We rent machine tending robot cells to small milling shops, a few months at a time, and our present ones come back battered and take days to set up.
We want a self-contained cell: an arm, its stock of blanks and its controls in one unit that stands beside a milling machine.

1. 150 cells a year. This is a premium product that must earn over years of hire, so wearing parts must come off with ordinary tools.
2. Lift 23 kg of work, gripped on faces 10 to 50 mm apart. In the machine, work must be held with 30 kN.
3. The machine stands to the right. Its chuck centre is up to 1,400 mm beyond the cell's side and 1 m above the floor.
4. The chuck takes a 20 mm stud with a 15 mm neck, 4 to 8 mm from its face, and has two 8.5 mm locating heads 120 mm apart. Nothing else in the machine may need power or air. The machine probes every part.
5. Run unattended from at least 48 blanks, up to 50 mm square and 45 mm high. Any storage level carries 2,000 N. Keep places for five part set-ups, changed with nobody present.
6. Arm aside and storage shut: at most 2.1 m wide, 1.7 m deep, 2.9 m high and 1,500 kg. Forks enter from the side and need 100 mm of height.
7. After being moved away, it must return to within 2 mm of its old place.
8. Supply: 400 V three-phase, 3 kW, no compressed air. A power cut must not drop the work.
9. No fence. The arm slows and stops for people in front, to ISO 10218-2, with stop buttons near the front and at the back.
10. Expect coolant, chips and rough handling.
11. Our touch panel has a VESA 100 mount.
12. The maker is a machine builder. The volume pays for no dies or permanent moulds, and fitters' hours are short.

**Design reasoning**

## What the chuck and the stock demand

The chuck offers a stud hole and no energy, so whatever clamps the part must arrive already clamped. That decides more than the payload does.

The load cases are:

- 23 kg of work, 400 mm beyond the wrist centre, with about 12 kg of tooling;
- 30 kN between the jaws;
- 2,000 N in an open drawer;
- an emergency stop with the arm stretched.

## Carry the vise, not the blank

| Choice | Option | Result |
|---|---|---|
| Workholding | Finger gripper, vise left in the machine | That vise needs power or air in the machine; ruled out |
| | Every blank in its own vise | 48 vises, each 200 × 80 mm; too much cost and space |
| | **Arm carries a vise that is both gripper and fixture** | One drive, on the arm, serves every vise |
| Arm position | On a pedestal beside the stock | 1,540 cabinet + 343 foot + 134 scanner + 203 brackets = 2,220 mm; over 2,100 |
| | **On top of the stock** | 1,877 mm overall |
| Opening drawers | Three powered slides | Three more drives to maintain |
| | **A hook on the tool** | One bent strip |

## Cabinet, deck and drawers

The arm stands on a 30 mm steel deck of about 230 kg, which is also ballast. The deck leans 10° toward the drawers. This brings the shoulder 525 × sin 10° = 91 mm nearer to them, at the price of a gravity torque on J1.

Three drawers have 24 pockets each and open 500 mm. Half of 2,000 N on each 42 mm front or rear lip gives 1,000 × 1.24 / 8 = 155 N m, about 110 MPa in the 3 mm sheet, which yields at 235. A drawer with its grid weighs some 34 kg, so load and drawer come to 238 kg on runners rated 250 kg a pair.

Seven docks on the roof hold spare vises. For the farthest, the wrist stands about 1,200 mm from the shoulder; the arm has 1,662.

## Arm: torque needed and given

Links of 790 mm, and of 835 with a 250 offset, reach 150 + 790 + 872 = 1,812 mm from J1 to the wrist centre. At a chuck height of 1 m the vise's centre gets about 1,675 mm beyond the cabinet's side.

At full stretch, J2 carries 23 × 9.81 × 2.06 = 465 N m for the work, about 230 for the tooling and about 795 for the arm's own estimated masses.

| Axis | Steady need, N m | Rated / peak | Motor × ratio, before losses |
|---|---|---|---|
| J1 | 290, from the lean | 980 / 2,450 | 12 × 117.6 |
| J2 | 1,490 | 1,600 / 4,000 | 12 × 161 |
| J3 | 420 at the chuck, 600 stretched | 600 / 1,500 | 6 × 129 |
| J4 | 130 | 145 / 400 | 4 × 40 |
| J5 | 130 | 133 / 300 | 1.9 × 100 |
| J6 | 25 | 105 / 200 | 1.9 × 87 |

J1 to J3 use bought cycloidal reducers, whose own main bearings carry the arm. J4 has two spur stages and a crossed-roller bearing of 80 × 165 mm, which leaves its middle open for cables. J5 and J6 have hypoid sets in the fork's two prongs. J5's peak goes through two 8 mm dowels: 300 / 0.038 = 7.9 kN each, or 157 MPa in shear.

The upper arm is a hollow beam with walls of about 11 mm. J2's peak of 4,000 N m stresses it to roughly 30 MPa.

## Vise and coupling

An M18 × 1.5 spindle with opposite threads closes both jaws. At a friction of 0.15, 30 kN needs 2 × 30 × 8.5 × 0.20, about 103 N m. The geared motor gives 120 for the second that clamping takes. The thread's lead angle is 1.6°, so it holds without power. But the work is gripped 60 mm above the spindle and each slide is only 60 mm long, so either end of it presses on the guideway with at least 30 kN, and with 45 where the pressure spreads inward and the two forces stand only 40 mm apart. At the same friction this takes up to 2 × 45 × 0.15 = 13.5 kN more thrust, or 46 N m: 149 in all.

The jaws grip 8 to 58 mm on steps only 4 mm high, which leaves the rest of the blank free to mill.

Two studs hold the vise to the arm. A slide with 4° ramps draws them in: 1,100 N / 0.27 gives about 4 kN at a friction of 0.1. The ramps and the actuator's screw both lock themselves. A sprung hexagon socket finds the spindle as it turns.

## Pieces and how 150 a year are made

| Family | Material | Process | What it asks of the shape |
|---|---|---|---|
| Carcass, drawers, panels | S235, DC01 | Laser-cut, folded, partly welded, powder-coated | Constant sheet, bend radii, rivet nuts |
| Deck, sills | S235 plate | Plasma-cut, drilled | Threads and dowel holes made in a jig |
| Base, turret | Cast iron | Sand-cast, milled | Draft, cored rooms |
| Upper arm, elbow, hood, forearm, side case, wrist | A356 | Sand-cast, milled | As above, with even walls |
| Pinion blocks, adapter, module housing | 6061-T6 | Milled | Few set-ups |
| Spur gears | 16MnCr5 | Hobbed, case-hardened | Room for the hob to run out |
| Vise and coupling | 42CrMo4 | Milled or turned; wearing faces hardened | Ground faces within reach of a wheel |
| Docks | Acetal | Milled | Plain plate |

Wooden patterns suit this volume; dies do not. Motors, reducers, bearings, hypoid and bevel sets, runners, controller, scanner and slip ring are bought.

## Cables through turning joints

The harness rises through a 49 mm bore in J1, loops outside the shoulder and elbow, and passes the hollow forearm. J1 twists it 170° over 260 mm, or 650° a metre; the wires bear 800. A four-way slip ring serves J6's ±450°. Plug pairs under the elbow hood let the forearm come off with its own harness.

## Assembly and service

1. Weld and coat the carcass; fit the drawers and panels.
2. Build the arm upward from the turret, with forearm and wrist assembled on the bench and their gears shimmed there.
3. Lay the harness into open clamps, close them, fit the tool, and bolt the arm to the deck on two dowels.
4. Add docks, scanner, controller, rear wall and door.

Jaws come off with two screws each and the coupling plate with four. Prong covers open without disturbing the gears.

## Check against the brief

| Need | Verdict |
|---|---|
| 23 kg | To be tested: J5 with the tool level, and J3 at full stretch, are at their ratings, and J2 is within 7% of its own, all on estimated masses. The parts must be weighed, and any axis they overload needs a stronger drive |
| Grip 10–50 mm | Met: 8–58 |
| 30 kN | Missed by the sum: only 17 N m is left for guideway friction, which may take 46, as gripping 60 mm above the spindle tips the jaws. The geared motor needs a higher reduction, set by a test of that friction; the jaws will move more slowly, and any added weight falls on J5 and J3 |
| Chuck at 1,400 mm | Met abreast of the arm: about 1,675 |
| Stud and locating heads | Met: 20 mm stud, its 15 mm neck 4 to 8 mm from the face; 9 mm holes 120 mm apart |
| 48 blanks | Met: 54 in reach |
| 2,000 N a level | Met, 12 kg inside the runners' rating |
| Five set-ups | Missed: at a pitch of 181 mm the lock actuator, 146 mm out, overlaps the next parked vise's stud by 3 mm, and at the first dock it meets the loop of the lamp's cable, so only three of the seven docks can be used unattended. Five docks from the second's place to the last, 5 × 181 / 4 = 226 mm apart, would clear the actuator by 42 mm and keep it off the cable. But with J2 swung back 28°, a blank that hangs 80 mm out of the open jaws meets the roof between them, and at the present seven places it meets a dock a few degrees sooner, so the docks' places must be worked out together with the arm's paths over the roof |
| Size | Met: 1,877 × 1,496 × 2,551 mm with vises parked |
| 1,500 kg | Met by estimate: 1,200 |
| Fork height | Met: 120 mm under the sills, 118 at the mains gland |
| Return within 2 mm | To be tested; V-shaped floor plates meet the front feet |
| 400 V, 3 kW, no air | Met by the controller's rating; peaks with several axes at once to be tested |
| Power cut | Self-locking by geometry, with brakes on all six axes; to be tested |
| People, ISO 10218-2 | Scanner and stops fitted; stopping distance to be tested |
| Coolant and chips | Seals fitted; to be tested |
| Rough handling | Not shown: the scanner and its bracket stand 134 mm out from the left side and need a guard; parked vises only rest on their docks and need a latch or strap for transport |
| VESA 100 | Met: four screw holes, 100 mm apart each way |
| Ordinary tools, years of hire | Hexagon keys free jaws, coupling plate and docks. Missed at the slip ring, which is glued into its holder and needs a screwed clamp instead. The life of the wearing parts has yet to be worked out |
| 150 a year, no dies or permanent moulds | Met: sand patterns only |
| Premium cost, fitters' hours | Not costed; prices and hours must be added up before release |

I accept these weak spots, all but the last:

- J5 has almost no steady reserve, so longer work must be lighter; even the 23 kg stays open until the masses are known.
- The rear row of each drawer stays 12 mm inside the front when open, so its 18 pockets are a hand-loaded reserve.
- Jaws move 1.5 mm/s, so a full 25 mm stroke takes 17 s; geared down to give 149 N m instead of 120, about 21 s.
- The vise's 9 mm holes over 8.5 mm heads allow 0.24° of turn, which probing must correct.
- The rear feet must be anchored against the hardest stop. I can't close this one yet: the anchors' load needs a sum, and the buyer must say whether floors may be drilled at each hire.

The roof header has no lugs. They would be too light to lift the cell and would invite a crane hook; forks do the lifting.

The model that follows still has the weaker geared motor, the seven docks and the glued slip ring, and lacks the scanner's guard and a latch or strap for the parked vises. All of these hold up its release.

design.py (build123d, millimetres) builds the pieces and their assembly, and ends with product, the parts list, where each made piece names the folder of its shop programs. Its other words: bodies: what moves as one, the first standing still; joins: how the copies of a body hold; joints: a tree, each at 0 in the pose drawn; stops: copies that meet at the end of a range; couples: gears, screws, belts and cables; springs: their two ends; order: each copy with the way it comes from, and how far; show: about six seconds of the product at work; beside: lies by the product; carries: the load of its use; yearly: how many are made in a year; spec: the ratings, loads, sizes and flows of such a product; drives: what moves each axis; tools: tool points with their payload; harnesses: wires and cables with their ends, holds and runs, cut to length; tolerances: datums, sizes and fits that matter, by piece. Part 1 of 6:

FILE: design.py
"""Machine tending cell: a six-axis arm with a gripping vise on a cabinet with three drawers."""

import functools
import math
from bisect import bisect
from itertools import accumulate
from typing import NamedTuple

from build123d import *


X, Y, Z, ORIGIN = Vector(1, 0, 0), Vector(0, 1, 0), Vector(0, 0, 1), Vector(0, 0, 0)
CUT = Mode.SUBTRACT


def seat(at, way, spin=0):
    """A place whose z points along way."""
    return Plane(at, x_dir=Y if abs(way.X) > 0.9 else X - way * way.X, z_dir=way).location * Rot(0, 0, spin)


def circle_of(at, way, pcd, count, start=0):
    return [(seat(at, way, start + 360 * k / count) * Pos(pcd / 2, 0)).position for k in range(count)]


def grid_of(xs, ys, zs):
    return [Vector(x, y, z) for x in xs for y in ys for z in zs]


def both(size, about=0):
    return about - size, about + size


class Bolts(NamedTuple):
    """A screw pattern: its points on the joint face, the way to the heads, thread, clamped length and screw length."""

    points: list
    way: Vector
    size: int
    grip: float
    length: int
    kind: str = "Screw"


class Motor(NamedTuple):
    """A servo motor with brake and absolute encoder: flange face at z = 0, shaft toward -z."""

    name: str
    square: float
    pilot: float
    pcd: float
    screw: int
    flange: float
    length: float
    cap_d: float
    cap: float
    shaft_d: float
    shaft: float

    def bolts(self, at, way, spin=0):
        return Bolts(circle_of(at, way, self.pcd, 4, 45 + spin), way, self.screw, self.flange, {8: 25, 6: 20, 5: 16}[self.screw])


class Reducer(NamedTuple):
    """A two-stage cycloidal reducer: output face at z = 0, motor side toward +z."""

    name: str
    d: float
    pilot: float
    nose: float
    carrier: float
    bore: float
    flange: tuple
    length: float
    pins: int
    pin_circle: float
    pin_d: float
    throw: float
    cam_d: float
    module: float
    sun: int
    planet: int
    case_screws: tuple  # circle, thread, grip, length
    carrier_screws: tuple
    carrier_rows: tuple  # how far inside that circle, and the angles from each crank

    @property
    def crank_points(self):
        return circle_of(ORIGIN, Z, self.module * (self.sun + self.planet), 3)

    @property
    def discs(self):
        return [(round(a * self.length) + 0.25, round(b * self.length) - 0.25) for a, b in ((0.38, 0.57), (0.57, 0.76))]

    @property
    def races(self):
        return self.discs[0][0] - 8, self.discs[1][1] + 8

    @property
    def ratio(self):
        return 1 + self.pins * self.planet / self.sun

    def case_bolts(self, at=ORIGIN, way=Z):
        return Bolts(circle_of(at + way * self.flange[1], way, self.case_screws[0], 12), -way, *self.case_screws[1:])

    def carrier_bolts(self, at=ORIGIN, way=Z):
        points = [p for inset, starts in self.carrier_rows for start in starts for p in circle_of(at, way, self.carrier_screws[0] - 2 * inset, 3, start)]
        return Bolts(points, -way, *self.carrier_screws[1:])


# ---------------------------------------------------------------- standard parts
PITCH = {3: 0.5, 4: 0.7, 5: 0.8, 6: 1, 8: 1.25, 10: 1.5, 12: 1.75, 16: 2, 20: 2.5}
CLEARANCE = {3: 3.4, 4: 4.5, 5: 5.5, 6: 6.6, 8: 9, 10: 11, 12: 13.5, 16: 18}
HEAD = {3: 5.5, 4: 7, 5: 8.5, 6: 10, 8: 13, 10: 16, 12: 18, 16: 24}  # ISO 4762
HEX_KEY = {3: 2.5, 4: 3, 5: 4, 6: 5, 8: 6, 10: 8, 12: 10, 16: 14}
KEY = {11: (4, 1.8), 12: (4, 1.8), 14: (5, 2.3), 17: (5, 2.3), 19: (6, 2.8), 24: (8, 3.3)}  # DIN 6885: width, depth in the hub
BEARINGS = {"30202": (15, 35, 11.75), "30203": (17, 40, 13.25), "32004": (20, 42, 15), "81104": (20, 35, 10), "NK2020": (20, 28, 20), "HK1512": (15, 21, 12),
            "32910": (50, 72, 15), "6910": (50, 72, 12), "6811": (55, 72, 9), "RA6008": (60, 76, 8)}
WASHERS = {8: (8.4, 16, 1.6), 12: (13, 24, 2.5)}  # ISO 7089
RIVET_NUT_HOLE = {5: 7.1, 6: 9.1, 8: 11.1}
LOCK_NUT = (17, 28, 5)  # KM3, M17 x 1
SHIM_T = 0.5  # nominal; each shim is picked to set its mesh or its preload
RING_PRESS, SPIGOT_PLAY = 0.03, 0.03  # of a bearing's outer ring in its seat; of a ground spigot in its bore
BALL_D = 10
SENSOR_L = (45, 65)  # inductive sensors: with a lead, with a plug
O_RING_GAP = 1.6  # squeezes a cord of 2 by a fifth
PILOT_H, REDUCER_PILOT_H = 4, 10  # the spigots of motors and of reducers

# ---------------------------------------------------------------- cabinet
HALF_W, DEPTH, TOP = 770, 1200, 2445
SKIN_T, PANEL_T, SHEET_T, WALL_T, PLATE_T, LOCATOR_T = 2, 2.5, 3, 4, 6, 25
SKIN_X, WALL_X, POST_X = HALF_W - SKIN_T, 660, 714
ROOF_Z = TOP - SHEET_T
SILL_Z, SILL_NOSE, FLOOR_Z = (120, 140), 110, 148
SILL_X = (WALL_X + HALF_W) / 2
FEET_Y, FOOT_THREAD = (-55, 1140), 20
SLOPE, DECK_Z, DECK_T = 10, 930, 30
DECK = Pos(0, 0, DECK_Z) * Rot(SLOPE, 0, 0)
TRIM_Y, POST_Y, HEADER_Y, PANEL_Y, BULKHEAD_Y, COLUMN_Y = 235, 330, 400, 560, 720, 817
COLUMN_X, REAR_SPLIT = 290, 1200
TRIM, TRIM_Z = (25, 50, 2.5), 200
HATCH_X, HATCH_Y = (-455, -135), (210, 535)
STAND, STAND_AT = (120, 80, 140), (302, 50)
DRAWER_Z, DRAWER_PITCH, DRAWER_X, DRAWER_D, DRAWER_TRAVEL = 677, 212, 622, 680, 500
RUNNER_Z, RUNNER_H, RIBS_X = -38, 120, (-310, 0, 310)
POCKET, POCKET_PITCH = (170, 135), (202, 160)
POCKETS = [(POCKET_PITCH[0] * (i - 2.5), DRAWER_D / 2 + POCKET_PITCH[1] * (j - 1.5)) for j in range(4) for i in range(6)]
BLANKS = {"Medium blank": (40, 40), "Small blank": (25, 25), "Large blank": (50, 45)}
DOCKS, DOCK = [Vector(-477 + 181 * k, 333, TOP) for k in range(7)], (80, 170, 14)
SIDE_BRACKET_Z = (1078, 1452)
LAMP_AT, LAMP_TIER, SCANNER_AT = Vector(-598, 195, TOP), 58, Vector(-842, -155, 256)  # the scanner looks along the front ahead of the sills, beneath an open drawer
CONTROLLER, CONTROLLER_AT = (600, 380, 500), Vector(-300, 990, FLOOR_Z)
SCREEN_AT, STOP_AT, ISOLATOR_AT = Vector(0, DEPTH, 1600), Vector(-260, DEPTH, 1450), Vector(260, DEPTH, 1450)
SIDE_STOP_AT, MAINS_AT, MAINS_D = Vector(-HALF_W, POST_Y + 50, 1250), Vector(ISOLATOR_AT.X, DEPTH - 90, FLOOR_Z - WALL_T), 11
MACHINE_SOCKET_AT, PENDANT_SOCKET_AT, PENDANT_AT = Vector(-420, DEPTH, 1300), Vector(-560, DEPTH, 1300), Vector(-560, DEPTH, 1720)
ROOF_GROMMET, SCANNER_PLUG = Vector(LAMP_AT.X, COLUMN_Y, TOP), SCANNER_AT + Vector(54, -10, -30)
LEG_HOLE_Z, SENSOR_X, SENSOR_Z = 217, 560, -22
LEG_SLOT, LEG_SLOT_X, WALL_HOLE_Y = (44, 32), 724, BULKHEAD_Y + 45
LEG_HOOK_X, LEG_HOOKS_Z = (676, 683), ((240, 300), (785, 825))
HEADER_KNEE, HEADER_SLOPE = 2005, 120
SILL_HOLES = [*grid_of(both(12), both(27, FEET_Y[0]), [SILL_Z[1]]), *grid_of(both(30), [FEET_Y[0]], [SILL_Z[1]])]
TIE_BAR_Y, TIE_BAR_Z, TIES_X = DEPTH - 36, 1290, {"stop": STOP_AT.X, "screen": SCREEN_AT.X, "load": ISOLATOR_AT.X - 14, "line": ISOLATOR_AT.X + 14}
ROBOT_AT = (305, 320)
DECK_SLOT = (ROBOT_AT[0] - 70, 775)

HATCH_BOLTS = Bolts(grid_of((HATCH_X[0] + 14, HATCH_X[1] - 14), [sum(HATCH_Y) / 2], [0]), Z, 6, SKIN_T, 12, "Button screw")
RUNNER_BOLTS = Bolts(grid_of([0], (80, 340, 600), [0]), -X, 6, 3, 16, "Button screw")
DRAWER_BOLTS = Bolts(grid_of([DRAWER_X - WALL_X], (130, 550), [0]), -X, 6, SHEET_T, 12, "Button screw")
GRID_BOLTS = Bolts(grid_of(both(603), both(305, DRAWER_D / 2), [0]), Z, 5, SHEET_T, 12, "Button screw")
TRIM_BOLTS = [Bolts(grid_of([s * HALF_W], [TRIM_Y + TRIM[1] / 2], (1130, 1720, 2310)), X * -s, 5, SKIN_T, 12, "Button screw") for s in (-1, 1)]
POST_BOLTS = [Bolts(grid_of([s * (POST_X + SKIN_T)], [PANEL_Y - 28], (1100, 1450, 1800)), X * -s, 5, SKIN_T, 12, "Button screw") for s in (-1, 1)]
COLUMN_BOLTS = [Bolts(grid_of([s * (COLUMN_X - 24)], [COLUMN_Y + SKIN_T], (1150, 1480, 1810)), -Y, 5, SKIN_T, 12, "Button screw") for s in (-1, 1)]
REAR_BOLTS = [Bolts(grid_of([s * SKIN_X], [DEPTH - 22], (1260, 1820, 2380)), X * s, 5, SKIN_T, 12, "Button screw") for s in (-1, 1)]
DOOR_BOLTS = Bolts(grid_of(both(SILL_X), [DEPTH], (220, 630, 1040)), Y, 5, SKIN_T, 12, "Button screw")
SIDE_BRACKET_BOLTS = Bolts(grid_of([HALF_W + TRIM[0]], [TRIM_Y + 20], (-12, -38)), X, 5, PLATE_T, 16, "Button screw")
DOCK_BOLTS = Bolts(grid_of([0], both(60), [0]), Z, 5, DOCK[2], 25)  # their heads keep a parked vise from turning
ALL_DOCK_BOLTS = DOCK_BOLTS._replace(points=[at + p for at in DOCKS for p in DOCK_BOLTS.points])
LAMP_ARM_BOLTS = Bolts(grid_of(both(15), [80], [0]), Z, 5, SHEET_T, 12, "Button screw")
LAMP_BOLTS = Bolts(grid_of(both(20), [0], [0]), Z, 5, SHEET_T, 16, "Button screw")
SCANNER_FOOT_BOLTS = Bolts([p - X * SILL_X for p in SILL_HOLES[:2]], Z, 6, PLATE_T, 16, "Button screw")
SCANNER_BOLTS = Bolts(grid_of(both(35), [0], [0]), Z, 6, PLATE_T, 16, "Button screw")
CONTROLLER_BOLTS = Bolts(grid_of(both(CONTROLLER[0] / 2 + 22), both(140), [0]), Z, 8, 4, 20)
FLOOR_EARTH, WALL_EARTH, EARTH_COLLAR, EARTH_LUG_T = seat((150, 1050, FLOOR_Z), Z), seat(ISOLATOR_AT + Vector(170, -PANEL_T), -Y), 4, 0.8
DOOR_EARTH = seat((150, DEPTH, 300), -Y)
ROUND_SOCKET_BOLTS, ROUND_SOCKET_HOLE = Bolts(grid_of(both(13), both(13), [0]), Z, 3, 3, 8), 24
CRADLE_BOLTS = Bolts(grid_of(both(50), [0], [0]), -Z, 4, PANEL_T, 10)
SCREEN_BOLTS = Bolts(grid_of(both(50), both(50), [0]), -Z, 4, PANEL_T, 10)  # VESA 100

# ---------------------------------------------------------------- arm
SHOULDER = Vector(150, 0, 525)
UPPER_ARM, ELBOW_OFFSET, FOREARM, FLANGE_OUT = 790, 250, 835, 100
POSE = {"J1": -35, "J2": 69, "J3": 168, "J4": 36, "J5": 68, "J6": 0}
LIMITS = {"J1": (-170, 170), "J2": (-100, 160), "J3": (-85, 175), "J4": (-200, 200), "J5": (-140, 140), "J6": (-450, 450)}

MAIN_MOTOR = Motor("Main motor", 130, 110, 145, 8, 12, 172, 116, 36, 24, 46)
ELBOW_MOTOR = Motor("J3 motor", 130, 110, 145, 8, 12, 122, 122, 36, 19, 30)
ROLL_MOTOR = Motor("J4 motor", 90, 80, 100, 6, 9, 166, 80, 30, 14, 26)
WRIST_MOTOR = Motor("Wrist motor", 60, 50, 70, 5, 7, 120, 54, 20, 11, 25)
J1_REDUCER = Reducer("J1", 240, 196, 196, 168, 62, (6, 74), 84, 52, 176, 5, 1.1, 30, 1.5, 48, 33, (216, 10, 34, 50), (140, 12, 20, 40), ((0, (38, 60, 82)),))
J2_REDUCER = Reducer("J2", 238, 196, 188, 156, 26, (22, 46), 84, 40, 164, 6, 1.4, 34, 1.25, 15, 60, (216, 10, 24, 40), (130, 12, 20, 40), ((0, (16, 38, 60, 82, 104)),))
J3_REDUCER = Reducer("J3", 176, 140, 136, 110, 22, (22, 80), 72, 40, 118, 4.5, 1, 24, 1, 15, 48, (156, 8, 34, 50), (90, 8, 16, 30), ((0, (16, 38, 60, 82, 104)), (17, (42, 78))))
J1_AT, J2_AT, J3_AT = Vector(0, 0, 221), Vector(0, -98, 0), Vector(0, -54, 0)  # the reducers' output faces
CARRIER_SEAT = 3

FOOT, FOOT_T, BASE_REAR, BASE_ROOF = 343, 22, -233, 201
FOOT_BOLTS = Bolts(grid_of(both(150), both(150), [0]), Z, 16, FOOT_T - 2, 45)
FOOT_DOWELS = [Vector(158, -120, 0), Vector(-158, 120, 0)]
FOOT_DOWEL_HOLE, FOOT_SLOT_L = 10.02, 13  # the front dowel centres the base; the rear one clocks it in a slot that takes up their pitch
FIXTURE_HOLES = circle_of(ORIGIN, Z, 206, 4, 15)  # hold the base on the mill
PLATE_BOLTS = Bolts(grid_of([BASE_REAR], both(93), (32, 140)), -X, 6, WALL_T, 16, "Button screw")
SOCKETS_AT = grid_of([BASE_REAR - WALL_T], both(52), [90])
SOCKET_BOLTS = Bolts(grid_of([0], both(42), [0]), Z, 4, 5, 10)
BATTERY_AT = Vector(BASE_REAR - WALL_T, 0, 90)
TONGUE_Z = 35
PIPE_D, PIPE_FLANGE = 55, (76, 5)
TURRET_Z, TURRET_TOP, LUG_Z = J1_AT.Z + J1_REDUCER.flange[1], 357, 334
J1_MODULE, J1_TEETH, J1_GEAR_Z, CHAMBER_ROOF = 2, (25, 80), (322, 340), 344
J1_SEAL, CIRCLIP = (PIPE_D, 75, 8), (52, 62, 2)
J1_MOTOR_AT = Vector(-J1_MODULE * sum(J1_TEETH) / 2, 0, J1_GEAR_Z[0] + MAIN_MOTOR.shaft)
J2_MOTOR_AT = SHOULDER + J2_AT + Y * (J2_REDUCER.length + 12 + MAIN_MOTOR.shaft)
J3_MOTOR_AT = J3_AT + Y * (J3_REDUCER.length + 12 + ELBOW_MOTOR.shaft)
RISER_BOLTS = Bolts(grid_of(both(14), [-70], [TURRET_TOP]), Z, 6, PLATE_T, 16, "Button screw")
J1_GREASE_AT = Vector(-10, 76, TURRET_TOP)
TURRET_DRAINS = [(Vector(-128, 0, TURRET_Z), -Z, 6, 27), (J2_MOTOR_AT - Z * 76, Y, 6, 42)]  # grease outlets: mouth, way out, thread, length
J3_DRAIN = (Vector(-90, 46, -12), -X, 10, 90)
ARM_PAD_Y, ARM_CORE_HOLES = -166, (290, 490)
ARM_TAPS = grid_of([0], [0], ARM_CORE_HOLES)  # for the user's equipment, and to hold the arm on the mill
ARM_COVER_BOLTS = Bolts(grid_of(both(42), [ARM_PAD_Y], (245, 390, 535)), -Y, 5, 1.5, 10, "Button screw")
ZERO_PIN_AT = J1_AT + Vector(127, 0, CARRIER_SEAT)  # J1's pointer
SHOULDER_BOSSES = [SHOULDER + Vector(112 * math.cos(math.radians(a)), 0, 112 * math.sin(math.radians(a))) for a in (45, 135)]
EYE_BOLTS = Bolts([Vector(-46, 156, 316)], Y, 10, 0, 14)  # the thread for a lifting eye
PAD_AT, PAD = Vector(0, -83, 165), (44, 18)
PAD_BOLTS, ARM_EYE_AT = Bolts([PAD_AT + Z * z for z in both(11)], Y, 6, PAD[1] - 7, 20), PAD_AT + X * 48
ELBOW_TAPS = [Bolts([Vector(163, 166, 220), Vector(116, 166, 186)], Y, 8, 0, 6), Bolts(grid_of((114, 136), [166], [240]), Y, 6, 0, 6), Bolts(grid_of([104], [42], [-92]), -Z, 8, 0, 6)]  # for the user's equipment
HOOD_PLUGS = [(Vector(x, 62.5, z), Y, 6, 8) for x, z in ((-150, 50), (-156, 200))]
FOREARM_PLUG = (Vector(304, 34, -45), Vector(0, 0.6, -0.8), 8, 12)

CLAMPS = {"Trunk clamp": (16, 40, 54), "Arm clamp": (23, 19, 38), "Wrist clamp": (9, 40, 54)}  # bore, height of the bore, height
BASE_CLAMP = seat((-112, 0, TONGUE_Z), Z)
RISER_CLAMP = seat((0, -40, 400), Y, 90)
LUG_CLAMP = seat((-56, -123, LUG_Z), Z, -42)
ARM_CLAMPS = [seat((0, ARM_PAD_Y, z), -Y, 90) for z in (200, 580)]
STAND_CLAMP, CLAMP_STAND_H = seat((197, -70, 126), X, -12), 32
JUNCTION_X = -112
BOX_CLAMP = seat((JUNCTION_X - PLATE_T, 2, 181), -X, 90)
BUSH_X, BUSH_BORE = 187, 8.5

J4_AT = Vector(0, 0, ELBOW_OFFSET)
GEARBOX_X, CHAMBER_X, ELBOW_PARTING, ELBOW_SIDE, GEAR_COVER_T = (85, 181), 104, 125, -95, 16
GEARBOX = [(-62, 80), (118, 122), (166, 170), (166, 292), (95, 349), (-55, 349), (-98, 300), (-98, 110)]
CHAMBER = [(-60, 160), (40, 148), (52, 128), (110, 140), (150, 180), (150, 282), (86, 336), (-44, 336), (-86, 288), (-86, 196)]
J4_MOTOR_AT, J4_MOTOR_SPIN = Vector(GEARBOX_X[0], 105, ELBOW_OFFSET), 135
J4_FIRST, J4_SECOND = (1, 18, 102), (1.25, 17, 120)  # module, pinion and wheel of each stage
J4_THINNING = (0.02, 0.01)  # of each tooth in the two stages, which leaves 1.3 arcmin of play at the forearm; the hardened pairs are lapped together, not ground
J4_CENTRES = [m * (a + b) / 2 for m, a, b in (J4_FIRST, J4_SECOND)]
IDLER_Y = (J4_CENTRES[1] ** 2 - J4_CENTRES[0] ** 2 + J4_MOTOR_AT.Y**2) / (2 * J4_MOTOR_AT.Y)
IDLER_AT = Vector(0, IDLER_Y, ELBOW_OFFSET - math.sqrt(J4_CENTRES[1] ** 2 - IDLER_Y**2))
IDLER_BEARINGS, IDLER_BEARINGS_X, IDLER_WHEEL_X, RING_GEAR_X = ("30202", "30203"), (97, 112.75), (128, 140), (143, 159)
IDLER_D = BEARINGS[IDLER_BEARINGS[1]][0]
J4_PINION_X, J4_PINION_SLOT = (IDLER_WHEEL_X[0], IDLER_WHEEL_X[1] + 1), (GEARBOX_X[0] + 2, GEARBOX_X[0] + 28)
J4_BEARING, J4_BEARING_X, FOREARM_ROOT, TUBE_D = (80, 165, 22), 161, 199, 115  # crossed rollers, RU124
TUNNEL_AT, POCKET_AT = Vector(0, -6, 112), Vector(0, -64, 124)
GEAR_COVER_BOLTS = Bolts([Vector(GEARBOX_X[1], y, z) for y, z in ((32, 116), (116, 134), (157, 184), (157, 282), (87, 341), (-48, 340), (-89, 294), (-86, 172))], X, 5, 10, 20)
J4_DRAINS = [Vector(GEARBOX_X[0], y, z) for y, z in ((-52, 190), (-44, 305), (50, 315))]  # grease outlets, plugged
COVER_PIVOT, MESH_SETTER, SETTER_D, SETTER_THROW = Vector(GEARBOX_X[1], -40, 146), Vector(GEARBOX_X[1], 157.5, 232), 8, 0.2
SETTER_WAY = (COVER_PIVOT - MESH_SETTER).normalized()
J4_OUTER_BOLTS = Bolts(circle_of(X * (J4_BEARING_X + J4_BEARING[2]), X, 148, 10), -X, 5, 16.5, 25)
J4_INNER_BOLTS = Bolts(circle_of(X * FOREARM_ROOT, X, 97, 10), -X, 5, 50, 60)
FOREARM_DOWELS = circle_of(X * FOREARM_ROOT, X, 97, 2, 90)
JUNCTION_BOLTS = Bolts(grid_of([JUNCTION_X], [44], (48, 80)), -X, 6, PLATE_T, 16)
HOOD_BOLTS = Bolts(grid_of([JUNCTION_X - PLATE_T], [44], (160, 270)), -X, 6, 74, 80)

WRIST_AT = X * FOREARM
PRONG_IN, PRONG_FLOOR, PRONG_SEAT, PRONG_OUT, PRONG_R, CROTCH_X, SIDE_CASE_X = 46, 50.5, 57, 92, 57, 722, 440
BAY_X, BAY_Z, GASKET_T, COVER_T = (510, 715), 45.5, 0.5, 4
PARTITION_X, WHEEL_ROOM_D = 781, 94  # the wall between the dry motor bay and the oil bath
WRIST_MODULE, WRIST_TEETH, HYPOID_RATIO, BEVEL, BEVEL_FACE = 1, (23, 33), {"J5": 70, "J6": 45}, (2.5, 20, 27), 14
PINION_AT, PINION_TIP = Vector(0, 71.5, 24), FOREARM - 22
WRIST_MOTOR_AT = circle_of(PINION_AT + X * 684, X, WRIST_MODULE * sum(WRIST_TEETH), 1, 220)[0]
BLOCK_X, BLOCK_Y, BLOCK_Z, BLOCK_FLANGE_X, BLOCK_BELLY = (693, PARTITION_X), (18, PRONG_OUT), (-34, BAY_Z - 1), BAY_X[1] - 2, PRONG_FLOOR + 0.5
SPUR_X, SPUR_BORE, SPUR_HUBS, SPUR_FLOOR = (701, 709), 12, (7, 4), 710
PINION_END_BOLT = Bolts([Z * (SPUR_X[0] - SPUR_HUBS[1])], -Z, 4, 1, 10, "Button screw")
THRUST_SEAT_D, THRUST_FLOOR, PINION_COLLAR = 35.1, 751, (734.5, 740.5)
CAP_THREAD, CAP_X, CAP_THREAD_L, CAP_TAP_DEPTH = (36, 1), (SPUR_FLOOR + 0.5, PINION_COLLAR[0] - BEARINGS["81104"][2]), 7, 9.5
MOTOR_PLATE_BOLTS = Bolts([Vector(BLOCK_X[0], y, z) for y, z in ((86, -3), (46, 38.5), (40, -28), (86, -28))], -X, 4, 4.5, 12)
MOTOR_PLATE_DOWELS = [Vector(BLOCK_X[0], 35, 39), Vector(BLOCK_X[0], 63, -28)]
BLOCK_BOLTS = Bolts([*grid_of((744, 760), [PRONG_SEAT], [-5]), *grid_of((732, 772), [PRONG_SEAT], [-26])], Y, 6, 19.5, 30)
BLOCK_DOWELS = grid_of((730, 774), [PRONG_SEAT], [-5])
PRONG_PLUGS = [(WRIST_AT + Vector(0, 70, side * (PRONG_R - 1)), Z * side, 8, 12) for side in (-1, 1)]  # oil filler and drain
SIDE_CASE_BOLTS, NOTCH_W = Bolts(grid_of(range(494, 703, 52), [PRONG_IN], both(52.5)), Y, 4, 10, 20), 8.4
SIDE_CASE_DOWELS = [Vector(624, PRONG_IN, 51), Vector(624, PRONG_IN, -51)]
COVER_POINTS = [*grid_of((560, 675, 618, 732, 790, FOREARM), [PRONG_OUT], both(51)), *grid_of([874], [PRONG_OUT], both(33.5)), *grid_of([503], [PRONG_OUT], both(22)), Vector(786, PRONG_OUT, -20)]
COVER_BOLTS = Bolts(COVER_POINTS, Y, 4, GASKET_T + COVER_T, 12)
CLIP_POINTS, CLIP_REACH, CONDUIT_D, CONDUIT_AT = [COVER_POINTS[1], COVER_POINTS[3]], 22, 21, Vector(370, 0, 57)
WRIST_SOCKET = seat(WRIST_AT + Y * (PRONG_OUT + GASKET_T + COVER_T), Y, -150)
WRIST_SOCKET_BOLTS, WRIST_SOCKET_H = Bolts(grid_of([0], both(17), [0]), Z, 3, 4, 8), 30
WRIST_HALF, WRIST_FACE, RETAINER_T, TRUNNION_D, J6_SEAL_D = (44, 50), 76, 8, 55, 72
TRUNNION_SEAT, TRUNNION_SHOULDER = 40, PRONG_IN + 4
TRUNNION_END = TRUNNION_SHOULDER + BEARINGS["6910"][2]
BOSS_TOP, PRONG_BORE = TRUNNION_END + 4, 67  # the shoulder behind either bearing
J5_SHOULDER = TRUNNION_END - BEARINGS["32910"][2]  # a tapered roller bearing takes the force of J5's mesh
J5_BOSS_D, J5_BOSS_FACE = 80, J5_SHOULDER - 4  # holds its seal
J5_SPOT_D, J5_SPOT_FACE = J5_BOSS_D + 4, J5_BOSS_FACE - 1  # on the wrist housing, clear of that boss
J5_POINTS = circle_of(Y * -TRUNNION_SEAT, Y, 38, 9, 60)[:7]  # none over the flange's bore
J5_DOWELS, J5_DOWEL_DEPTH = J5_POINTS[1::4], 14
J5_DOWEL_BORE, J5_SLOT_L, J5_DOWEL_POSITION = 8.02, 9, 0.02
J5_BOLTS = Bolts([p for p in J5_POINTS if p not in J5_DOWELS], -Y, 6, 43, 55)
J6_TRUNNION_BOLTS = Bolts(circle_of(Y * TRUNNION_SEAT, Y, 64, 9, 60)[:7], Y, 4, 3, 10, "Button screw")
CROSS_BEARINGS_Y = (38, 55)
SPLINE_Y = (CROSS_BEARINGS_Y[1] + BEARINGS["32004"][2] + SHIM_T, PRONG_OUT - 1 - LOCK_NUT[2])
GUIDE_D, GUIDE_SEAL_Y = 10, 11.5
WRIST_PLUGS = [(Vector(40, 0, side * (WRIST_HALF[1] - 1)), Z * side, 8, 14) for side in (-1, 1)]  # oil filler and drain of the bevel pair
J6_BEARINGS_X = [WRIST_FACE - k * BEARINGS["RA6008"][2] for k in (1, 2)]
RETAINER_BOLTS = Bolts(grid_of([WRIST_FACE], both(32), both(38)), X, 4, 3.5, 12)
FLANGE_FACE, FLANGE_D, FLANGE_SPIGOT, FLANGE_BORE, CROSS_PIN_X = FLANGE_OUT - 4, 90, 62, 50, 48
FLANGE_BOLTS = Bolts(circle_of(ORIGIN, Z, 76, 8, 22.5), Z, 6, 6, 16)
FLANGE_DOWEL = Vector(0, 38, 0)

# ---------------------------------------------------------------- gripping module and vise, mostly
MODULE, NECK, ADAPTER_H, MODULE_FACE, MODULE_WALL, GEARMOTOR, GEARMOTOR_PILOT = (124, 100), 56, 68, 204, 40, (70, 72), 48
HOUSING_TOP = MODULE_FACE - PLATE_T
NECK_D, NECK_FOOT, NECK_TOP, NECK_BORE, ROTOR_SCREW_Z = 54, 12, NECK + 2, 12.1, 19
NECK_DOWEL, *NECK_POINTS = circle_of(Z * NECK_TOP, Z, 40, 8, 90)
NECK_BOLTS = Bolts(NECK_POINTS, Z, 6, 4, 16)
MODULE_BOLTS = Bolts(grid_of(both(53), both(41), [ADAPTER_H]), -Z, 6, ADAPTER_H - NECK, 25)
GEARMOTOR_BOLTS = Bolts(circle_of(Z * (MODULE_FACE - MODULE_WALL), Z, 60, 4, 45), Z, 5, 17, 25)
HUB_Z, SOCKET_Z, SOCKET_HEX, SOCKET_TRAVEL, KEEPER_T = (MODULE_FACE - MODULE_WALL + 3, MODULE_FACE - 16.5), (MODULE_FACE - 25.5, MODULE_FACE - 2), 21, 11, 1
HUB_BOLTS = Bolts(circle_of(Z * HUB_Z[0], Z, 35, 6, 30), Z, 6, HUB_Z[1] - HUB_Z[0] + KEEPER_T, 30, "Button screw")
SPRING_SEAT, SOCKET_SPRING = SOCKET_Z[1] - SOCKET_TRAVEL - 1, {"wire": 1, "outer": 16.5, "active_coils": 4, "free_length": 32}
STANDOFF_H, BOARD_T, BOARD_HOLE, BOARD_SCREW_HOLE = 6, 1.6, 14, 3.2
BOARD_EDGE = [(54, -26), (54, 26), (38, 42), (-38, 42), (-54, 26), (-54, -26), (-38, -42), (38, -42)]
BOARD_BOLTS = Bolts(grid_of(both(36), both(36), [ADAPTER_H + STANDOFF_H]), Z, 3, BOARD_T, 6)
STUDS, STUD_D, STUD_PLAY, STUD_PILOT, STUD_NECK_D, STUD_NECK = grid_of(both(31), [0], [0]), 14, 0.1, (11, 4), 8.5, (5.5, 11)
WEDGE, LOCK_STROKE, LOCK_TAKE_UP, LOCK_X, LOCK_HALF, LOCK_DEPTH = math.tan(math.radians(4)), 11, 2, (-53, 47), 15, 14
LOCK_SLOT, LOCK_Z = STUD_NECK_D + 0.5, (HOUSING_TOP - LOCK_DEPTH + 0.5, HOUSING_TOP)
LOCK_AT, LOCK_L = Vector(MODULE[0] / 2, 0, MODULE_FACE - 15), 84
LOCK_BOLTS = Bolts(grid_of(both(20), [0], [0]), Z, 4, 5, 12)
COUPLING_BOLTS, COUPLING_DOWELS = Bolts(grid_of(both(48), both(26), [HOUSING_TOP]), Z, 5, PLATE_T, 16), [Vector(-36, 25, HOUSING_TOP), Vector(36, -25, HOUSING_TOP)]
HOOK_Z, HOOK_REACH, HOOK_H = MODULE_FACE - 30, 140, 22
HOOK_BOLTS = Bolts(grid_of([-MODULE[0] / 2], (18, 34), [HOOK_Z]), -X, 6, WALL_T, 16, "Button screw")
PRESENCE_AT, CAMERA_AT, MODULE_GROMMET = Vector(-36, -23, MODULE_FACE - 1), Vector(MODULE[0] / 2, -28, MODULE_FACE - 60), Vector(MODULE[0] / 2, -10, ADAPTER_H + 40)
CAMERA_BOLTS = Bolts(grid_of([0], both(14), [0]), Z, 4, 25, 30)
VISE_W, VISE_L, VISE_Y = 80, 200, (-28, 20)
TAG_D, TAG_H = 10, 4.5  # DIN 69873
TAG_AT = Vector(31, -18, VISE_L - TAG_H)  # flush in the free end, which lies open on the arm, the chuck and the dock
SLOT_X, SLOT_FOOT_X, SLOT_Y, SLIDE_PLAY = 17, 23, (-18, -8), 0.05
SPINDLE_D, SPINDLE_PITCH, SPINDLE_THREAD, SPINDLE_HEX, HEX_PLAY, COLLAR_D, YOKE_T = 18, 1.5, (16, VISE_L / 2 - 3), 14, 0.2, 26, 12
JOURNAL_D, COLLAR_GAP, SPINDLE_TIP = 16, YOKE_T + 0.06, SOCKET_Z[1] - SOCKET_TRAVEL - MODULE_FACE - VISE_L / 2
STUD_THREAD, CHUCK_STUD_THREAD = (8, (-15, -6.5)), (10, (-9.5, -3))
STUD_FLATS, CHUCK_STUD_FLATS, CHUCK_STUD_D = (15.5, 19), (8, 12), 20
SLIDE_L, SLIDE_GAP, JAW_TRAVEL, JAW_H, JAW_HEEL, JAW_STEP, TENON, TENON_H = 60, 26.5, 12.5, 44, 22, 4, (30, 42), 4
TENON_PLAY = 0.15  # on its inner side; the jaw is pushed against the outer flank, which takes the thrust, and then screwed down
JAW_HEEL_W, TOOTH_PITCH, GREASE_Z, NUT_RELIEF = 44, 5, 51, 16
JAW_INSTEP, JAW_INSTEP_END = 32, 26  # the heel is higher across its screws, where the clamping force bends it most
CLAMPING_TORQUE = 120  # N m, for the second that clamping takes; the threads then hold the force
WORK, WORK_POCKET = "Medium blank", POCKETS[6]
JAW_SETTING = BLANKS[WORK][0] / 2 - JAW_TRAVEL - JAW_STEP
JAW_BOLTS = Bolts(grid_of(both(10), [VISE_Y[1] + 0.1], [12]), Y, 8, 12, 20)
YOKE_BOLTS = Bolts(grid_of(both(12), [SLOT_Y[0]], [VISE_L / 2]), -Y, 5, 4, 12)


# ================================================================ features, used inside BuildPart
def level(axis, at):
    """The sketch plane across an axis: (y, z) across x, (x, z) across y, (x, y) across z."""
    return {"x": Plane.YZ.offset(at), "y": Plane.XZ.offset(-at), "z": Plane.XY.offset(at)}[axis]


def corners(u, v):
    return [(u[0], v[0]), (u[1], v[0]), (u[1], v[1]), (u[0], v[1])]


def beside(path, by, closed=False):
    """The line that runs a distance to the left of a path; inward, for an anticlockwise outline."""
    points, out = [Vector(*p) for p in path], []
    for k, p in enumerate(points):
        before, after = p - points[k - 1], points[(k + 1) % len(points)] - p
        if not closed:
            before, after = before if k else after, after if k < len(points) - 1 else before
        a, b = Z.cross(before).normalized(), Z.cross(after).normalized()
        out.append(tuple(p + (a + b) * (by / (1 + a.dot(b))))[:2])
    return out


def outline(axis, at, points, radius=0):
    """A polygon with rounded corners; a third number on a point is that corner's own radius."""
    with BuildSketch(level(axis, at), mode=Mode.PRIVATE) as sketch:
        Polygon(*[p[:2] for p in points], align=None)
        for p in points:
            if r := p[2] if len(p) > 2 else radius:
                fillet(sketch.vertices().sort_by_distance((*p[:2], 0))[0], r)
    return sketch.sketch


def prism(axis, span, points, radius=0, mode=Mode.ADD):
    extrude(outline(axis, min(span), points, radius), abs(span[1] - span[0]), dir={"x": X, "y": Y, "z": Z}[axis], mode=mode)


def drafted(axis, levels, points, radius, mode=Mode.ADD):
    """A body through one anticlockwise outline, set in at each level: (level, inset)."""
    loft([outline(axis, at, beside(points, inset, True), radius) for at, inset in levels], ruled=True, mode=mode)


def block(x, y, z, mode=Mode.ADD):
    with Locations(tuple(sum(span) / 2 for span in (x, y, z))):
        Box(*(abs(b - a) for a, b in (x, y, z)), mode=mode)


def turned(profile, points=(ORIGIN,), way=Z, mode=Mode.ADD):
    """Revolves a profile of (radius, height) about way, at each point."""
    with BuildPart(mode=Mode.PRIVATE) as shape:
        revolve(outline("y", 0, profile), Axis.Z)
    with Locations(*[seat(p, way) for p in points]):
        add(shape.part, mode=mode)


def rods(points, way, d, span, mode=Mode.ADD):
    turned(corners((0, d / 2), span), points, way, mode)


def holes(points, way, d, span):
    rods(points, way, d, span, CUT)


def bored(points, way, d, depth, lead=0.5):
    """A flat-bottomed seat with a lead-in, sunk into the face that looks along way."""
    turned([(0, -depth), (d / 2, -depth), (d / 2, -lead), (d / 2 + lead, 0), (0, 0)], points, way, CUT)


def dowelled(points, way, d, depth):
    """Reamed blind holes, with the drill's run-out beneath."""
    r = d / 2 - 0.1
    turned([(0, -depth - 0.52 - 0.6 * r), (r, -depth - 0.52), (r, -depth), (d / 2, -depth), (d / 2, 0), (0, 0)], points, way, CUT)


def tapped(bolts, through=0):
    """The threads of a pattern: through a wall, or blind with the core hole running on."""
    if through:
        return holes(bolts.points, bolts.way, bolts.size, (-through, 0))
    pitch, r = PITCH[bolts.size], bolts.size / 2
    depth, core = math.ceil(bolts.length - bolts.grip + 1.6 * pitch), round(bolts.size - pitch + 0.01, 1) / 2
    floor = -depth - 2 * pitch
    turned([(0, floor - 0.6 * core), (core, floor), (core, -depth), (r, -depth), (r, 0), (0, 0)], bolts.points, bolts.way, CUT)


def cleared(bolts, sunk=0):
    """The clearance holes of a pattern, counterbored for a length above the heads' seats."""
    holes(bolts.points, bolts.way, CLEARANCE[bolts.size], (0, bolts.grip))
    if sunk:
        holes(bolts.points, bolts.way, HEAD[bolts.size] + 1.5, (bolts.grip, bolts.grip + sunk))


def riveted(bolts, t):
    """The holes for a pattern's rivet nuts in a sheet."""
    holes(bolts.points, bolts.way, RIVET_NUT_HOLE[bolts.size], (-t, 0))


def ported(port):
    """A grease way: a thread for its plug, and the core hole running on."""
    at, way, size, length = port
    holes([at], way, size, (-size - 6, 0))
    holes([at], way, size - PITCH[size], (-length, 0))


def plugged(*ports):
    """Threads for plugs, right through a wall."""
    for at, way, size, length in ports:
        holes([at], way, size, (-length, 4))


def moved(bolts, place):
    return bolts._replace(points=[(place * Pos(p)).position for p in bolts.points], way=(place * Pos(bolts.way)).position - place.position)


def clamp_reach(name):
    return 20 if CLAMPS[name][0] > 18 else 16


def clamp_bolts(name, place, length, packing=0):
    return moved(Bolts(grid_of([0], both(clamp_reach(name)), [0]), Z, 6, CLAMPS[name][2] + packing, length), place)


def stepped(outside, inside=(), lead=0.5):
    """The profile of a turned piece from its steps (diameter, from, to), chamfered at both ends."""

    def side(steps, way):
        line = [(d / 2, z) for d, *span in steps for z in span]
        (r0, z0), (r1, z1) = line[0], line[-1]
        return [(r0 + way * lead, z0), (r0, z0 + lead), *line[1:-1], (r1, z1 - lead), (r1 + way * lead, z1)] if lead else line

    return side(outside, -1) + (side(inside, 1) if inside else [(0, outside[0][1]), (0, outside[-1][2])])[::-1]


def folded(axis, span, path, t):
    """A bent sheet: path is one face, the metal lies to its left, and each bend has an inner radius of t."""
    turns = [(Vector(*b) - Vector(*a)).cross(Vector(*c) - Vector(*b)).Z > 0 for a, b, c in zip(path, path[1:], path[2:])]
    near = [(*p, r) for p, r in zip(path, [0, *(2 * t if left else t for left in turns), 0])]
    far = [(*p, r) for p, r in zip(beside(path, t), [0, *(t if left else 2 * t for left in turns), 0])]
    prism(axis, span, near + far[::-1])


def backlash(module):
    return 0.08 * module


def toothed(module, teeth, span, thinning=None):
    """Cuts 20 degree involute teeth into a blank on z, with a tooth on +x. thinning: of a precision gear's teeth."""
    pitch, alpha = module * teeth / 2, math.radians(20)

    def flank(r, side):
        roll = math.acos(min(pitch * math.cos(alpha) / r, 1))
        half = (math.pi * module / 2 - (thinning or backlash(module))) / (2 * pitch) + math.tan(alpha) - alpha - math.tan(roll) + roll
        angle = math.pi / teeth + side * (math.pi / teeth - half)
        return r * math.cos(angle), r * math.sin(angle)

    radii = (pitch - 1.25 * module, pitch, pitch + 1.15 * module)
    with BuildSketch(level("z", span[0]), mode=Mode.PRIVATE) as gap:
        with BuildLine():
            for side in (-1, 1):
                for arc in [(a, (a + b) / 2, b) for a, b in zip(radii, radii[1:])] if thinning else [radii]:
                    ThreePointArc(*[flank(r, side) for r in arc])
            for r in radii[::2]:
                Line(flank(r, -1), flank(r, 1))
        make_face()
    cutter = extrude(gap.sketch, span[1] - span[0], dir=Z, mode=Mode.PRIVATE)
    with PolarLocations(0, teeth):
        add(cutter, mode=CUT)


def keyway(d, span):
    block((0, d / 2 + KEY[d][1]), both(KEY[d][0] / 2), span, CUT)


def keyed(d, span):
    block((d / 2 - 2, d / 2 + KEY[d][1] - 0.2), both(KEY[d][0] / 2), span)


def hexagon(across, span, mode=Mode.ADD):
    prism("z", span, [(p.X, p.Y) for p in circle_of(ORIGIN, Z, across / math.cos(math.pi / 6), 6)], mode=mode)


def splined(span, mode=Mode.ADD):  # DIN 5480 20 x 0.8 x 24, its flanks
    crests, roots = (circle_of(ORIGIN, Z, d, 48, 3.75) for d in (19.8, 18.2))
    prism("z", span, [(p.X, p.Y) for k in range(0, 48, 2) for p in (roots[k], crests[k], crests[k + 1], roots[k + 1])], mode=mode)


def flats(across, span):
    for side in (-1, 1):
        block((side * across / 2, side * across), both(across), span, CUT)


def reducer_seat(reducer, at, way):
    """at: the output face; way: toward the motor."""
    bored([at + way * reducer.flange[1]], -way, reducer.pilot + 0.04, REDUCER_PILOT_H + O_RING_GAP)
    tapped(reducer.case_bolts(at, way))


def motor_seat(motor, at, way, spin=0):
    bored([at], way, motor.pilot + 0.04, PILOT_H + O_RING_GAP)
    tapped(motor.bolts(at, way, spin))


# ================================================================ sculpted bodies
def section(x, y0, y1, z0, z1, n, slope):
    """The outline across X at x. n: 2 an ellipse, 6 nearly square. Both halves lean in from z = 0 by slope, the draft."""
    y, half, edges = (y0 + y1) / 2, (y1 - y0) / 2, []
    for high in (z1, z0):
        lean = min(slope * abs(high), 0.6 * half)
        turns = [k * math.pi / 400 for k in range(401)]
        rise = [abs(math.sin(t)) ** (2 / n) if 0 < k < 400 else 0 for k, t in enumerate(turns)]
        fine = [Vector(x, y + (half - lean * r) * math.copysign(abs(math.cos(t)) ** (2 / n), math.cos(t)), high * r) for t, r in zip(turns, rise)]
        run = [0, *accumulate((b - a).length for a, b in zip(fine, fine[1:]))]
        spots = [(bisect(run, s := run[-1] * k / 16) - 1, s) for k in range(1, 16)]
        points = [fine[0], *(fine[i] + (fine[i + 1] - fine[i]) * ((s - run[i]) / (run[i + 1] - run[i])) for i, s in spots), fine[-1]]
        ways = [Vector(0, -lean, way * high).normalized() * (run[-1] / 16) for way in (1, -1)]
        edges.append(Edge.make_spline(points, ways, parameters=list(range(17)), scale=False))
    return Wire(edges)


def even(rows, count=24):
    """Rows at even steps, on curves that pass through the given ones and never overshoot them."""
    steps = [math.hypot(b[0] - a[0], max(abs(v - u) for u, v in zip(a[1:5], b[1:5]))) for a, b in zip(rows, rows[1:])]
    rates = [[(v - u) / h for u, v in zip(a, b)] for a, b, h in zip(rows, rows[1:], steps)]
    slopes = [rates[0], *([2 * p * q / (p + q) if p * q > 0 else 0 for p, q in zip(a, b)] for a, b in zip(rates, rates[1:])), rates[-1]]
    out = []
    for i in range(count):
        s, k = i * sum(steps) / (count - 1), 0
        while k < len(steps) - 1 and s > steps[k]:
            s, k = s - steps[k], k + 1
        t, h = s / steps[k], steps[k]
        weights = ((1 + 2 * t) * (1 - t) ** 2, t * t * (3 - 2 * t), t * (1 - t) ** 2 * h, t * t * (t - 1) * h)
        out.append([sum(w * v for w, v in zip(weights, column)) for column in zip(rows[k], rows[k + 1], slopes[k], slopes[k + 1])])
    return out


def sculpted(rows, at=Plane.XY, draft=1.5):
    """A smooth solid along X through rows (x, y0, y1, z0, z1, n), parted at z = 0."""
    return Solid.make_loft([at * section(*row, math.tan(math.radians(draft))) for row in even(rows)])


# ================================================================ cabinet
def deck_height(y, below=0):
    """The height of the sloping deck's top at y, or of a plane that far beneath it."""
    return DECK_Z + y * math.tan(math.radians(SLOPE)) - below / math.cos(math.radians(SLOPE))


def drawer_place(k):
    return Pos(0, 0, DRAWER_Z - k * DRAWER_PITCH)


def runner_place(side):
    return Pos(side * WALL_X, 0, RUNNER_Z) * Rot(0, 90 - 90 * side, 0)


def mirrored(piece):
    with BuildPart() as part:
        add(mirror(piece, Plane.YZ, mode=Mode.PRIVATE))
    return part.part


def make_sill():
    half = HALF_W - SILL_X
    with BuildPart() as part:
        prism("z", SILL_Z, [(-half, -SILL_NOSE, 50), (half, -SILL_NOSE, 50), (half, DEPTH), (-half, DEPTH)])
        holes(grid_of([0], FEET_Y, [0]), Z, FOOT_THREAD, SILL_Z)
        tapped(SCANNER_FOOT_BOLTS._replace(points=SILL_HOLES))
    return part.part


def make_floor_locator():
    with BuildPart() as part:
        prism("z", (0, LOCATOR_T), [(-36, -80), (36, -80), (36, -24), (0, -52, 20), (-36, -24)], 4)
        holes(grid_of(both(21), [-62], [0]), Z, CLEARANCE[10], (0, LOCATOR_T))  # floor anchors
    return part.part


def make_floor_pan():
    with BuildPart() as part:
        folded("x", both(WALL_X), [(DEPTH, SILL_Z[0]), (DEPTH, FLOOR_Z), (0, FLOOR_Z), (0, SILL_Z[0])], WALL_T)
        riveted(moved(CONTROLLER_BOLTS, Pos(CONTROLLER_AT)), WALL_T)
        holes([MAINS_AT], Z, 20.4, (0, WALL_T))  # M20 gland
    return part.part


def make_right_wall():
    """The wall that carries the runners; its front flange is the leg."""
    land = 3 * WALL_T
    front, rear = deck_height(0, DECK_T), deck_height(DEPTH - land, DECK_T)
    with BuildPart() as part:
        folded("z", (SILL_Z[1], rear), [(SKIN_X, DEPTH), (WALL_X, DEPTH), (WALL_X, 0), (SKIN_X, 0)], WALL_T)
        prism("x", (WALL_X, SKIN_X), [(0, front), (land, front), (2 * land, deck_height(2 * land, DECK_T)), (DEPTH - land, rear), (0, rear)], mode=CUT)
        holes(grid_of([722], [0], (349, 540, 643, 847)), Y, 9, (0, WALL_T))
        for span in LEG_HOOKS_Z:
            prism("y", (0, WALL_T), corners(LEG_HOOK_X, span), 3, CUT)
        prism("y", (0, WALL_T), corners(both(LEG_SLOT[0] / 2, LEG_SLOT_X), both(LEG_SLOT[1] / 2, LEG_HOLE_Z)), 15, CUT)
        holes([(WALL_X, WALL_HOLE_Y, LEG_HOLE_Z)], X, 40, (0, WALL_T))  # cable way
        riveted(DOOR_BOLTS, WALL_T)
        for k in range(3):
            riveted(moved(RUNNER_BOLTS, drawer_place(k) * runner_place(1)), WALL_T)
    return part.part


def make_left_wall():
    return mirrored(make_right_wall())


def make_side_skin():
    edge = [(0, SILL_Z[1]), (DEPTH, SILL_Z[1]), (DEPTH, TOP), (TRIM_Y, TOP), (TRIM_Y, deck_height(TRIM_Y, DECK_T)), (0, deck_height(0, DECK_T))]
    with BuildPart() as part:
        prism("x", (0, SKIN_T), edge)
        for bolts in (TRIM_BOLTS[1], REAR_BOLTS[1]):
            cleared(moved(bolts, Pos(-SKIN_X, 0)))
    return part.part


def make_left_skin():
    with BuildPart() as part:
        add(make_side_skin())
        holes([(0, SIDE_STOP_AT.Y, SIDE_STOP_AT.Z)], X, 22.4, (0, SKIN_T))  # IEC 60947-5-1 panel hole with its notch
        block((0, SKIN_T), (SIDE_STOP_AT.Y, SIDE_STOP_AT.Y + 13), both(1.65, SIDE_STOP_AT.Z), CUT)
    return part.part


def make_ledge():
    with BuildPart() as part:
        prism("z", (-SHEET_T, 0), corners((0, SKIN_X - WALL_X - WALL_T), (0, DEPTH)), 6)
    return part.part


def make_bulkhead():
    span = (BULKHEAD_Y, BULKHEAD_Y + SHEET_T)
    with BuildPart() as part:
        prism("y", span, corners(both(WALL_X), (FLOOR_Z, deck_height(BULKHEAD_Y, DECK_T))))
        for x in ((-415, -145), (165, 285)):
            prism("y", span, corners(x, (450, 900)), 10, CUT)
        for x in (-132, 404):  # the seams between its three fields
            block(both(1.5, x), span, (FLOOR_Z + 30, 990), CUT)
        holes(grid_of((-10, 15, 45, 70), [0], [690]), Y, 7, span)
        holes([(drawer_place(k) * Pos(SENSOR_X, 0, SENSOR_Z)).position for k in range(3)], Y, 12, span)  # M12 x 1
    return part.part


def make_deck():
    """A thick plate: it carries the arm and ballasts the cell."""
    half, base = WALL_X + WALL_T, Pos(*ROBOT_AT) * Rot(0, 0, -90)
    with BuildPart() as part:
        prism("z", (-DECK_T, 0), [(-half, 0), (half, 0), (half, 640), (COLUMN_X + 20, 865), (-COLUMN_X - 20, 865), (-half, 640)], 6)
        prism("z", (-DECK_T, 0), beside(corners(HATCH_X, HATCH_Y), 32, True), 20, CUT)
        prism("z", (-DECK_T, 0), corners(both(75, DECK_SLOT[0]), both(32, DECK_SLOT[1])), 20, CUT)
        tapped(moved(FOOT_BOLTS, base), DECK_T)
        dowelled([(base * Pos(p)).position for p in FOOT_DOWELS], Z, 10, 15)
        tapped(HATCH_BOLTS)
    return part.part


def make_hatch():
    with BuildPart() as part:
        prism("z", (0, SKIN_T), corners(HATCH_X, HATCH_Y), 12)
        cleared(HATCH_BOLTS)
    return part.part


def make_stand():
    edge = corners(both(STAND[0] / 2), both(STAND[1] / 2))
    with BuildPart() as part:
        prism("z", (0, STAND[2]), edge, 2 * SHEET_T)
        prism("z", (0, STAND[2]), beside(edge, SHEET_T, True), SHEET_T, CUT)
    return part.part


def make_right_post():
    land, rear = POST_Y + 6, PANEL_Y - 8
    foot = deck_height(land, DECK_T)
    with BuildPart() as part:
        folded("z", (foot, ROOF_Z), [(POST_X, rear), (POST_X, POST_Y), (SKIN_X, POST_Y)], SKIN_T)
        prism("x", (POST_X, SKIN_X), [(land, foot), (rear, foot), (rear, deck_height(rear, DECK_T))], mode=CUT)
        cleared(POST_BOLTS[1])
    return part.part

def make_left_post():
    with BuildPart() as part:
        add(mirrored(make_right_post()))
        for z in [z for row in range(1100, 2101, 250) for z in both(7, row)]:
            block((-POST_X - 24, -POST_X - 10), (POST_Y, POST_Y + SKIN_T), both(2, z), CUT)
    return part.part


def make_trim(side):
    edge = corners(sorted((side * HALF_W, side * (HALF_W + TRIM[0]))), (TRIM_Y, TRIM_Y + TRIM[1]))
    with BuildPart() as part:
        prism("z", (TRIM_Z, TOP), edge, 2 * TRIM[2])
        prism("z", (TRIM_Z, TOP), beside(edge, TRIM[2], True), TRIM[2], CUT)
        riveted(TRIM_BOLTS[side > 0], TRIM[2])
        if side < 0:
            holes(grid_of([-HALF_W - TRIM[0] / 2], [TRIM_Y], range(985, TOP, 475)), Y, 7, (0, TRIM[2]))
        for z in SIDE_BRACKET_Z if side > 0 else ():
            riveted(moved(SIDE_BRACKET_BOLTS, Pos(0, 0, z)), TRIM[2])
    return part.part


def make_left_trim():
    return make_trim(-1)


def make_right_trim():
    return make_trim(1)


def make_side_bracket():
    root, reach, high, y = HALF_W + TRIM[0], 178, 50, TRIM_Y + TRIM[1]
    with BuildPart() as part:
        folded("z", (-high, 0), [(root + reach, y), (root, y), (root, TRIM_Y + 6)], PLATE_T)
        prism("y", (TRIM_Y, y + 1), [(root - 1, 0), (root - 1, -high), (root + 30, -high), (root + reach, -7, 3), (root + reach, 0, 3)], mode=Mode.INTERSECT)
        cleared(SIDE_BRACKET_BOLTS)
    return part.part


def make_header():
    soffit, slope = HEADER_KNEE - HEADER_SLOPE, Y - Z
    with BuildPart() as part:
        folded("x", both(POST_X), [(HEADER_Y, ROOF_Z), (HEADER_Y, HEADER_KNEE), (HEADER_Y + HEADER_SLOPE, soffit), (PANEL_Y - 10, soffit)], SKIN_T)
        holes([Vector(x, HEADER_Y, HEADER_KNEE) + slope * run for x in (-260, 26) for run in both(42, HEADER_SLOPE / 2)], (Y + Z).normalized(), 7, both(2 * SKIN_T))
    return part.part


def make_roof():
    tongue = POST_X - 24
    with BuildPart() as part:
        folded("x", both(tongue), [(POST_Y, TOP), (TRIM_Y, TOP), (TRIM_Y, TOP - 45)], SHEET_T)
        block(both(SKIN_X), (POST_Y, DEPTH), (ROOF_Z, TOP))
        for at in DOCKS:
            riveted(moved(DOCK_BOLTS, Pos(at)), SHEET_T)
        riveted(moved(LAMP_ARM_BOLTS, Pos(LAMP_AT)), SHEET_T)
        holes([ROOF_GROMMET], Z, 16, (-SHEET_T, 0))  # lamp cable
    return part.part


def make_column():
    with BuildPart() as part:
        block(both(COLUMN_X), (COLUMN_Y, COLUMN_Y + SKIN_T), (deck_height(COLUMN_Y + SKIN_T), ROOF_Z))
        for bolts in COLUMN_BOLTS:
            cleared(bolts)
    return part.part


def make_right_panel():
    """The blue panel that runs on the slant from post to column, its foot following the deck."""
    t, x, y = PANEL_T, POST_X + SKIN_T, COLUMN_Y + SKIN_T
    inner, outer = Vector(COLUMN_X + 2, y), Vector(x, PANEL_Y)
    low, high, run = deck_height(PANEL_Y) - 20, deck_height(y) + 2, (outer - inner).length
    with BuildPart() as part:
        folded("z", (low, ROOF_Z - 37), [(COLUMN_X - 40, y), (inner.X, y), (x, PANEL_Y), (x, PANEL_Y - 44)], t)
        with BuildSketch(Plane(inner, x_dir=outer - inner, z_dir=(outer - inner).cross(Z))):
            Polygon((-60, low), (run - 58, low), (run - 58, deck_height(PANEL_Y + 34) + 2), (8, high), (-60, high), align=None)
        extrude(amount=40, both=True, mode=CUT)
        riveted(POST_BOLTS[1], t)
        riveted(COLUMN_BOLTS[1], t)
    return part.part


def make_left_panel():
    return mirrored(make_right_panel())


def vents(span, z):
    """The controller's air comes in at the door and leaves under the roof."""
    for k in range(8):
        prism("y", span, corners(both(200, CONTROLLER_AT.X), both(4, z + 30 * k)), 3, CUT)


def make_rear_wall():
    t = PANEL_T
    with BuildPart() as part:
        folded("z", (REAR_SPLIT, ROOF_Z - 1), [(SKIN_X, DEPTH - 36), (SKIN_X, DEPTH), (-SKIN_X, DEPTH), (-SKIN_X, DEPTH - 36)], t)
        for bolts in REAR_BOLTS:
            riveted(bolts, t)
        cleared(moved(SCREEN_BOLTS, seat(SCREEN_AT, Y)))
        holes([SCREEN_AT], Y, 40, (-t, 0))
        for at in (STOP_AT, ISOLATOR_AT):  # IEC 60947-5-1 panel hole with its notch
            holes([at], Y, 22.4, (-t, 0))
            block((at.X, at.X + 13), (DEPTH - t, DEPTH), both(1.65, at.Z), CUT)
        vents((DEPTH - t, DEPTH), 2150)
        prism("y", (DEPTH - t, DEPTH), corners(both(18, MACHINE_SOCKET_AT.X), both(33, MACHINE_SOCKET_AT.Z)), 3, CUT)
        tapped(moved(SOCKET_BOLTS, seat(MACHINE_SOCKET_AT, Y)), t)
        holes([PENDANT_SOCKET_AT], Y, ROUND_SOCKET_HOLE, (-t, 0))
        tapped(moved(ROUND_SOCKET_BOLTS, seat(PENDANT_SOCKET_AT, Y)), t)
        cleared(moved(CRADLE_BOLTS, seat(PENDANT_AT, Y)))
    return part.part


def make_tie_bar():
    foot, reach = DEPTH - PANEL_T - SHEET_T, ISOLATOR_AT.X + 60
    half = [(reach, TIE_BAR_Y), (reach, foot), (reach + 24, foot)]
    with BuildPart() as part:
        folded("z", both(10, TIE_BAR_Z), [(-x, y) for x, y in half[::-1]] + half, SHEET_T)
        for x in [x for tie in TIES_X.values() for x in both(5, tie)]:
            block(both(2, x), (TIE_BAR_Y, TIE_BAR_Y + SHEET_T), both(4, TIE_BAR_Z), CUT)
    return part.part


def make_rear_door():
    span = (DEPTH, DEPTH + SKIN_T)
    with BuildPart() as part:
        prism("y", span, corners(both(SKIN_X), (FLOOR_Z, REAR_SPLIT - 2)), 4)
        vents(span, 400)
        cleared(DOOR_BOLTS)
    return part.part


def make_drawer():
    relief, front, cheek = 2 * SHEET_T + 2, 42, 98
    with BuildPart() as part:
        folded("y", (relief, DRAWER_D - relief), [(DRAWER_X, -cheek), (DRAWER_X, 0), (-DRAWER_X, 0), (-DRAWER_X, -cheek)], SHEET_T)
        folded("x", both(DRAWER_X - relief), [(DRAWER_D, -front), (DRAWER_D, 0), (0, 0), (0, -front)], SHEET_T)
        riveted(GRID_BOLTS, SHEET_T)
        for side in (-1, 1):
            cleared(moved(DRAWER_BOLTS, runner_place(side)))
    return part.part


def make_drawer_rib():
    near, far, top, snipe = SHEET_T, DRAWER_D - SHEET_T, -SHEET_T, 5
    with BuildPart() as part:
        prism("x", both(WALL_T / 2), [(near, top - 36), (far, top - 36), (far, top - snipe), (far - snipe, top), (near + snipe, top), (near, top - snipe)])
    return part.part


def make_grid():
    with BuildPart() as part:
        with BuildSketch():
            with Locations((0, DRAWER_D / 2)):
                RectangleRounded(2 * DRAWER_X - 14, DRAWER_D - 14, 5)
            with Locations(*POCKETS):
                RectangleRounded(*POCKET, 3, mode=CUT)
        extrude(amount=SHEET_T)
        cleared(GRID_BOLTS)
    return part.part
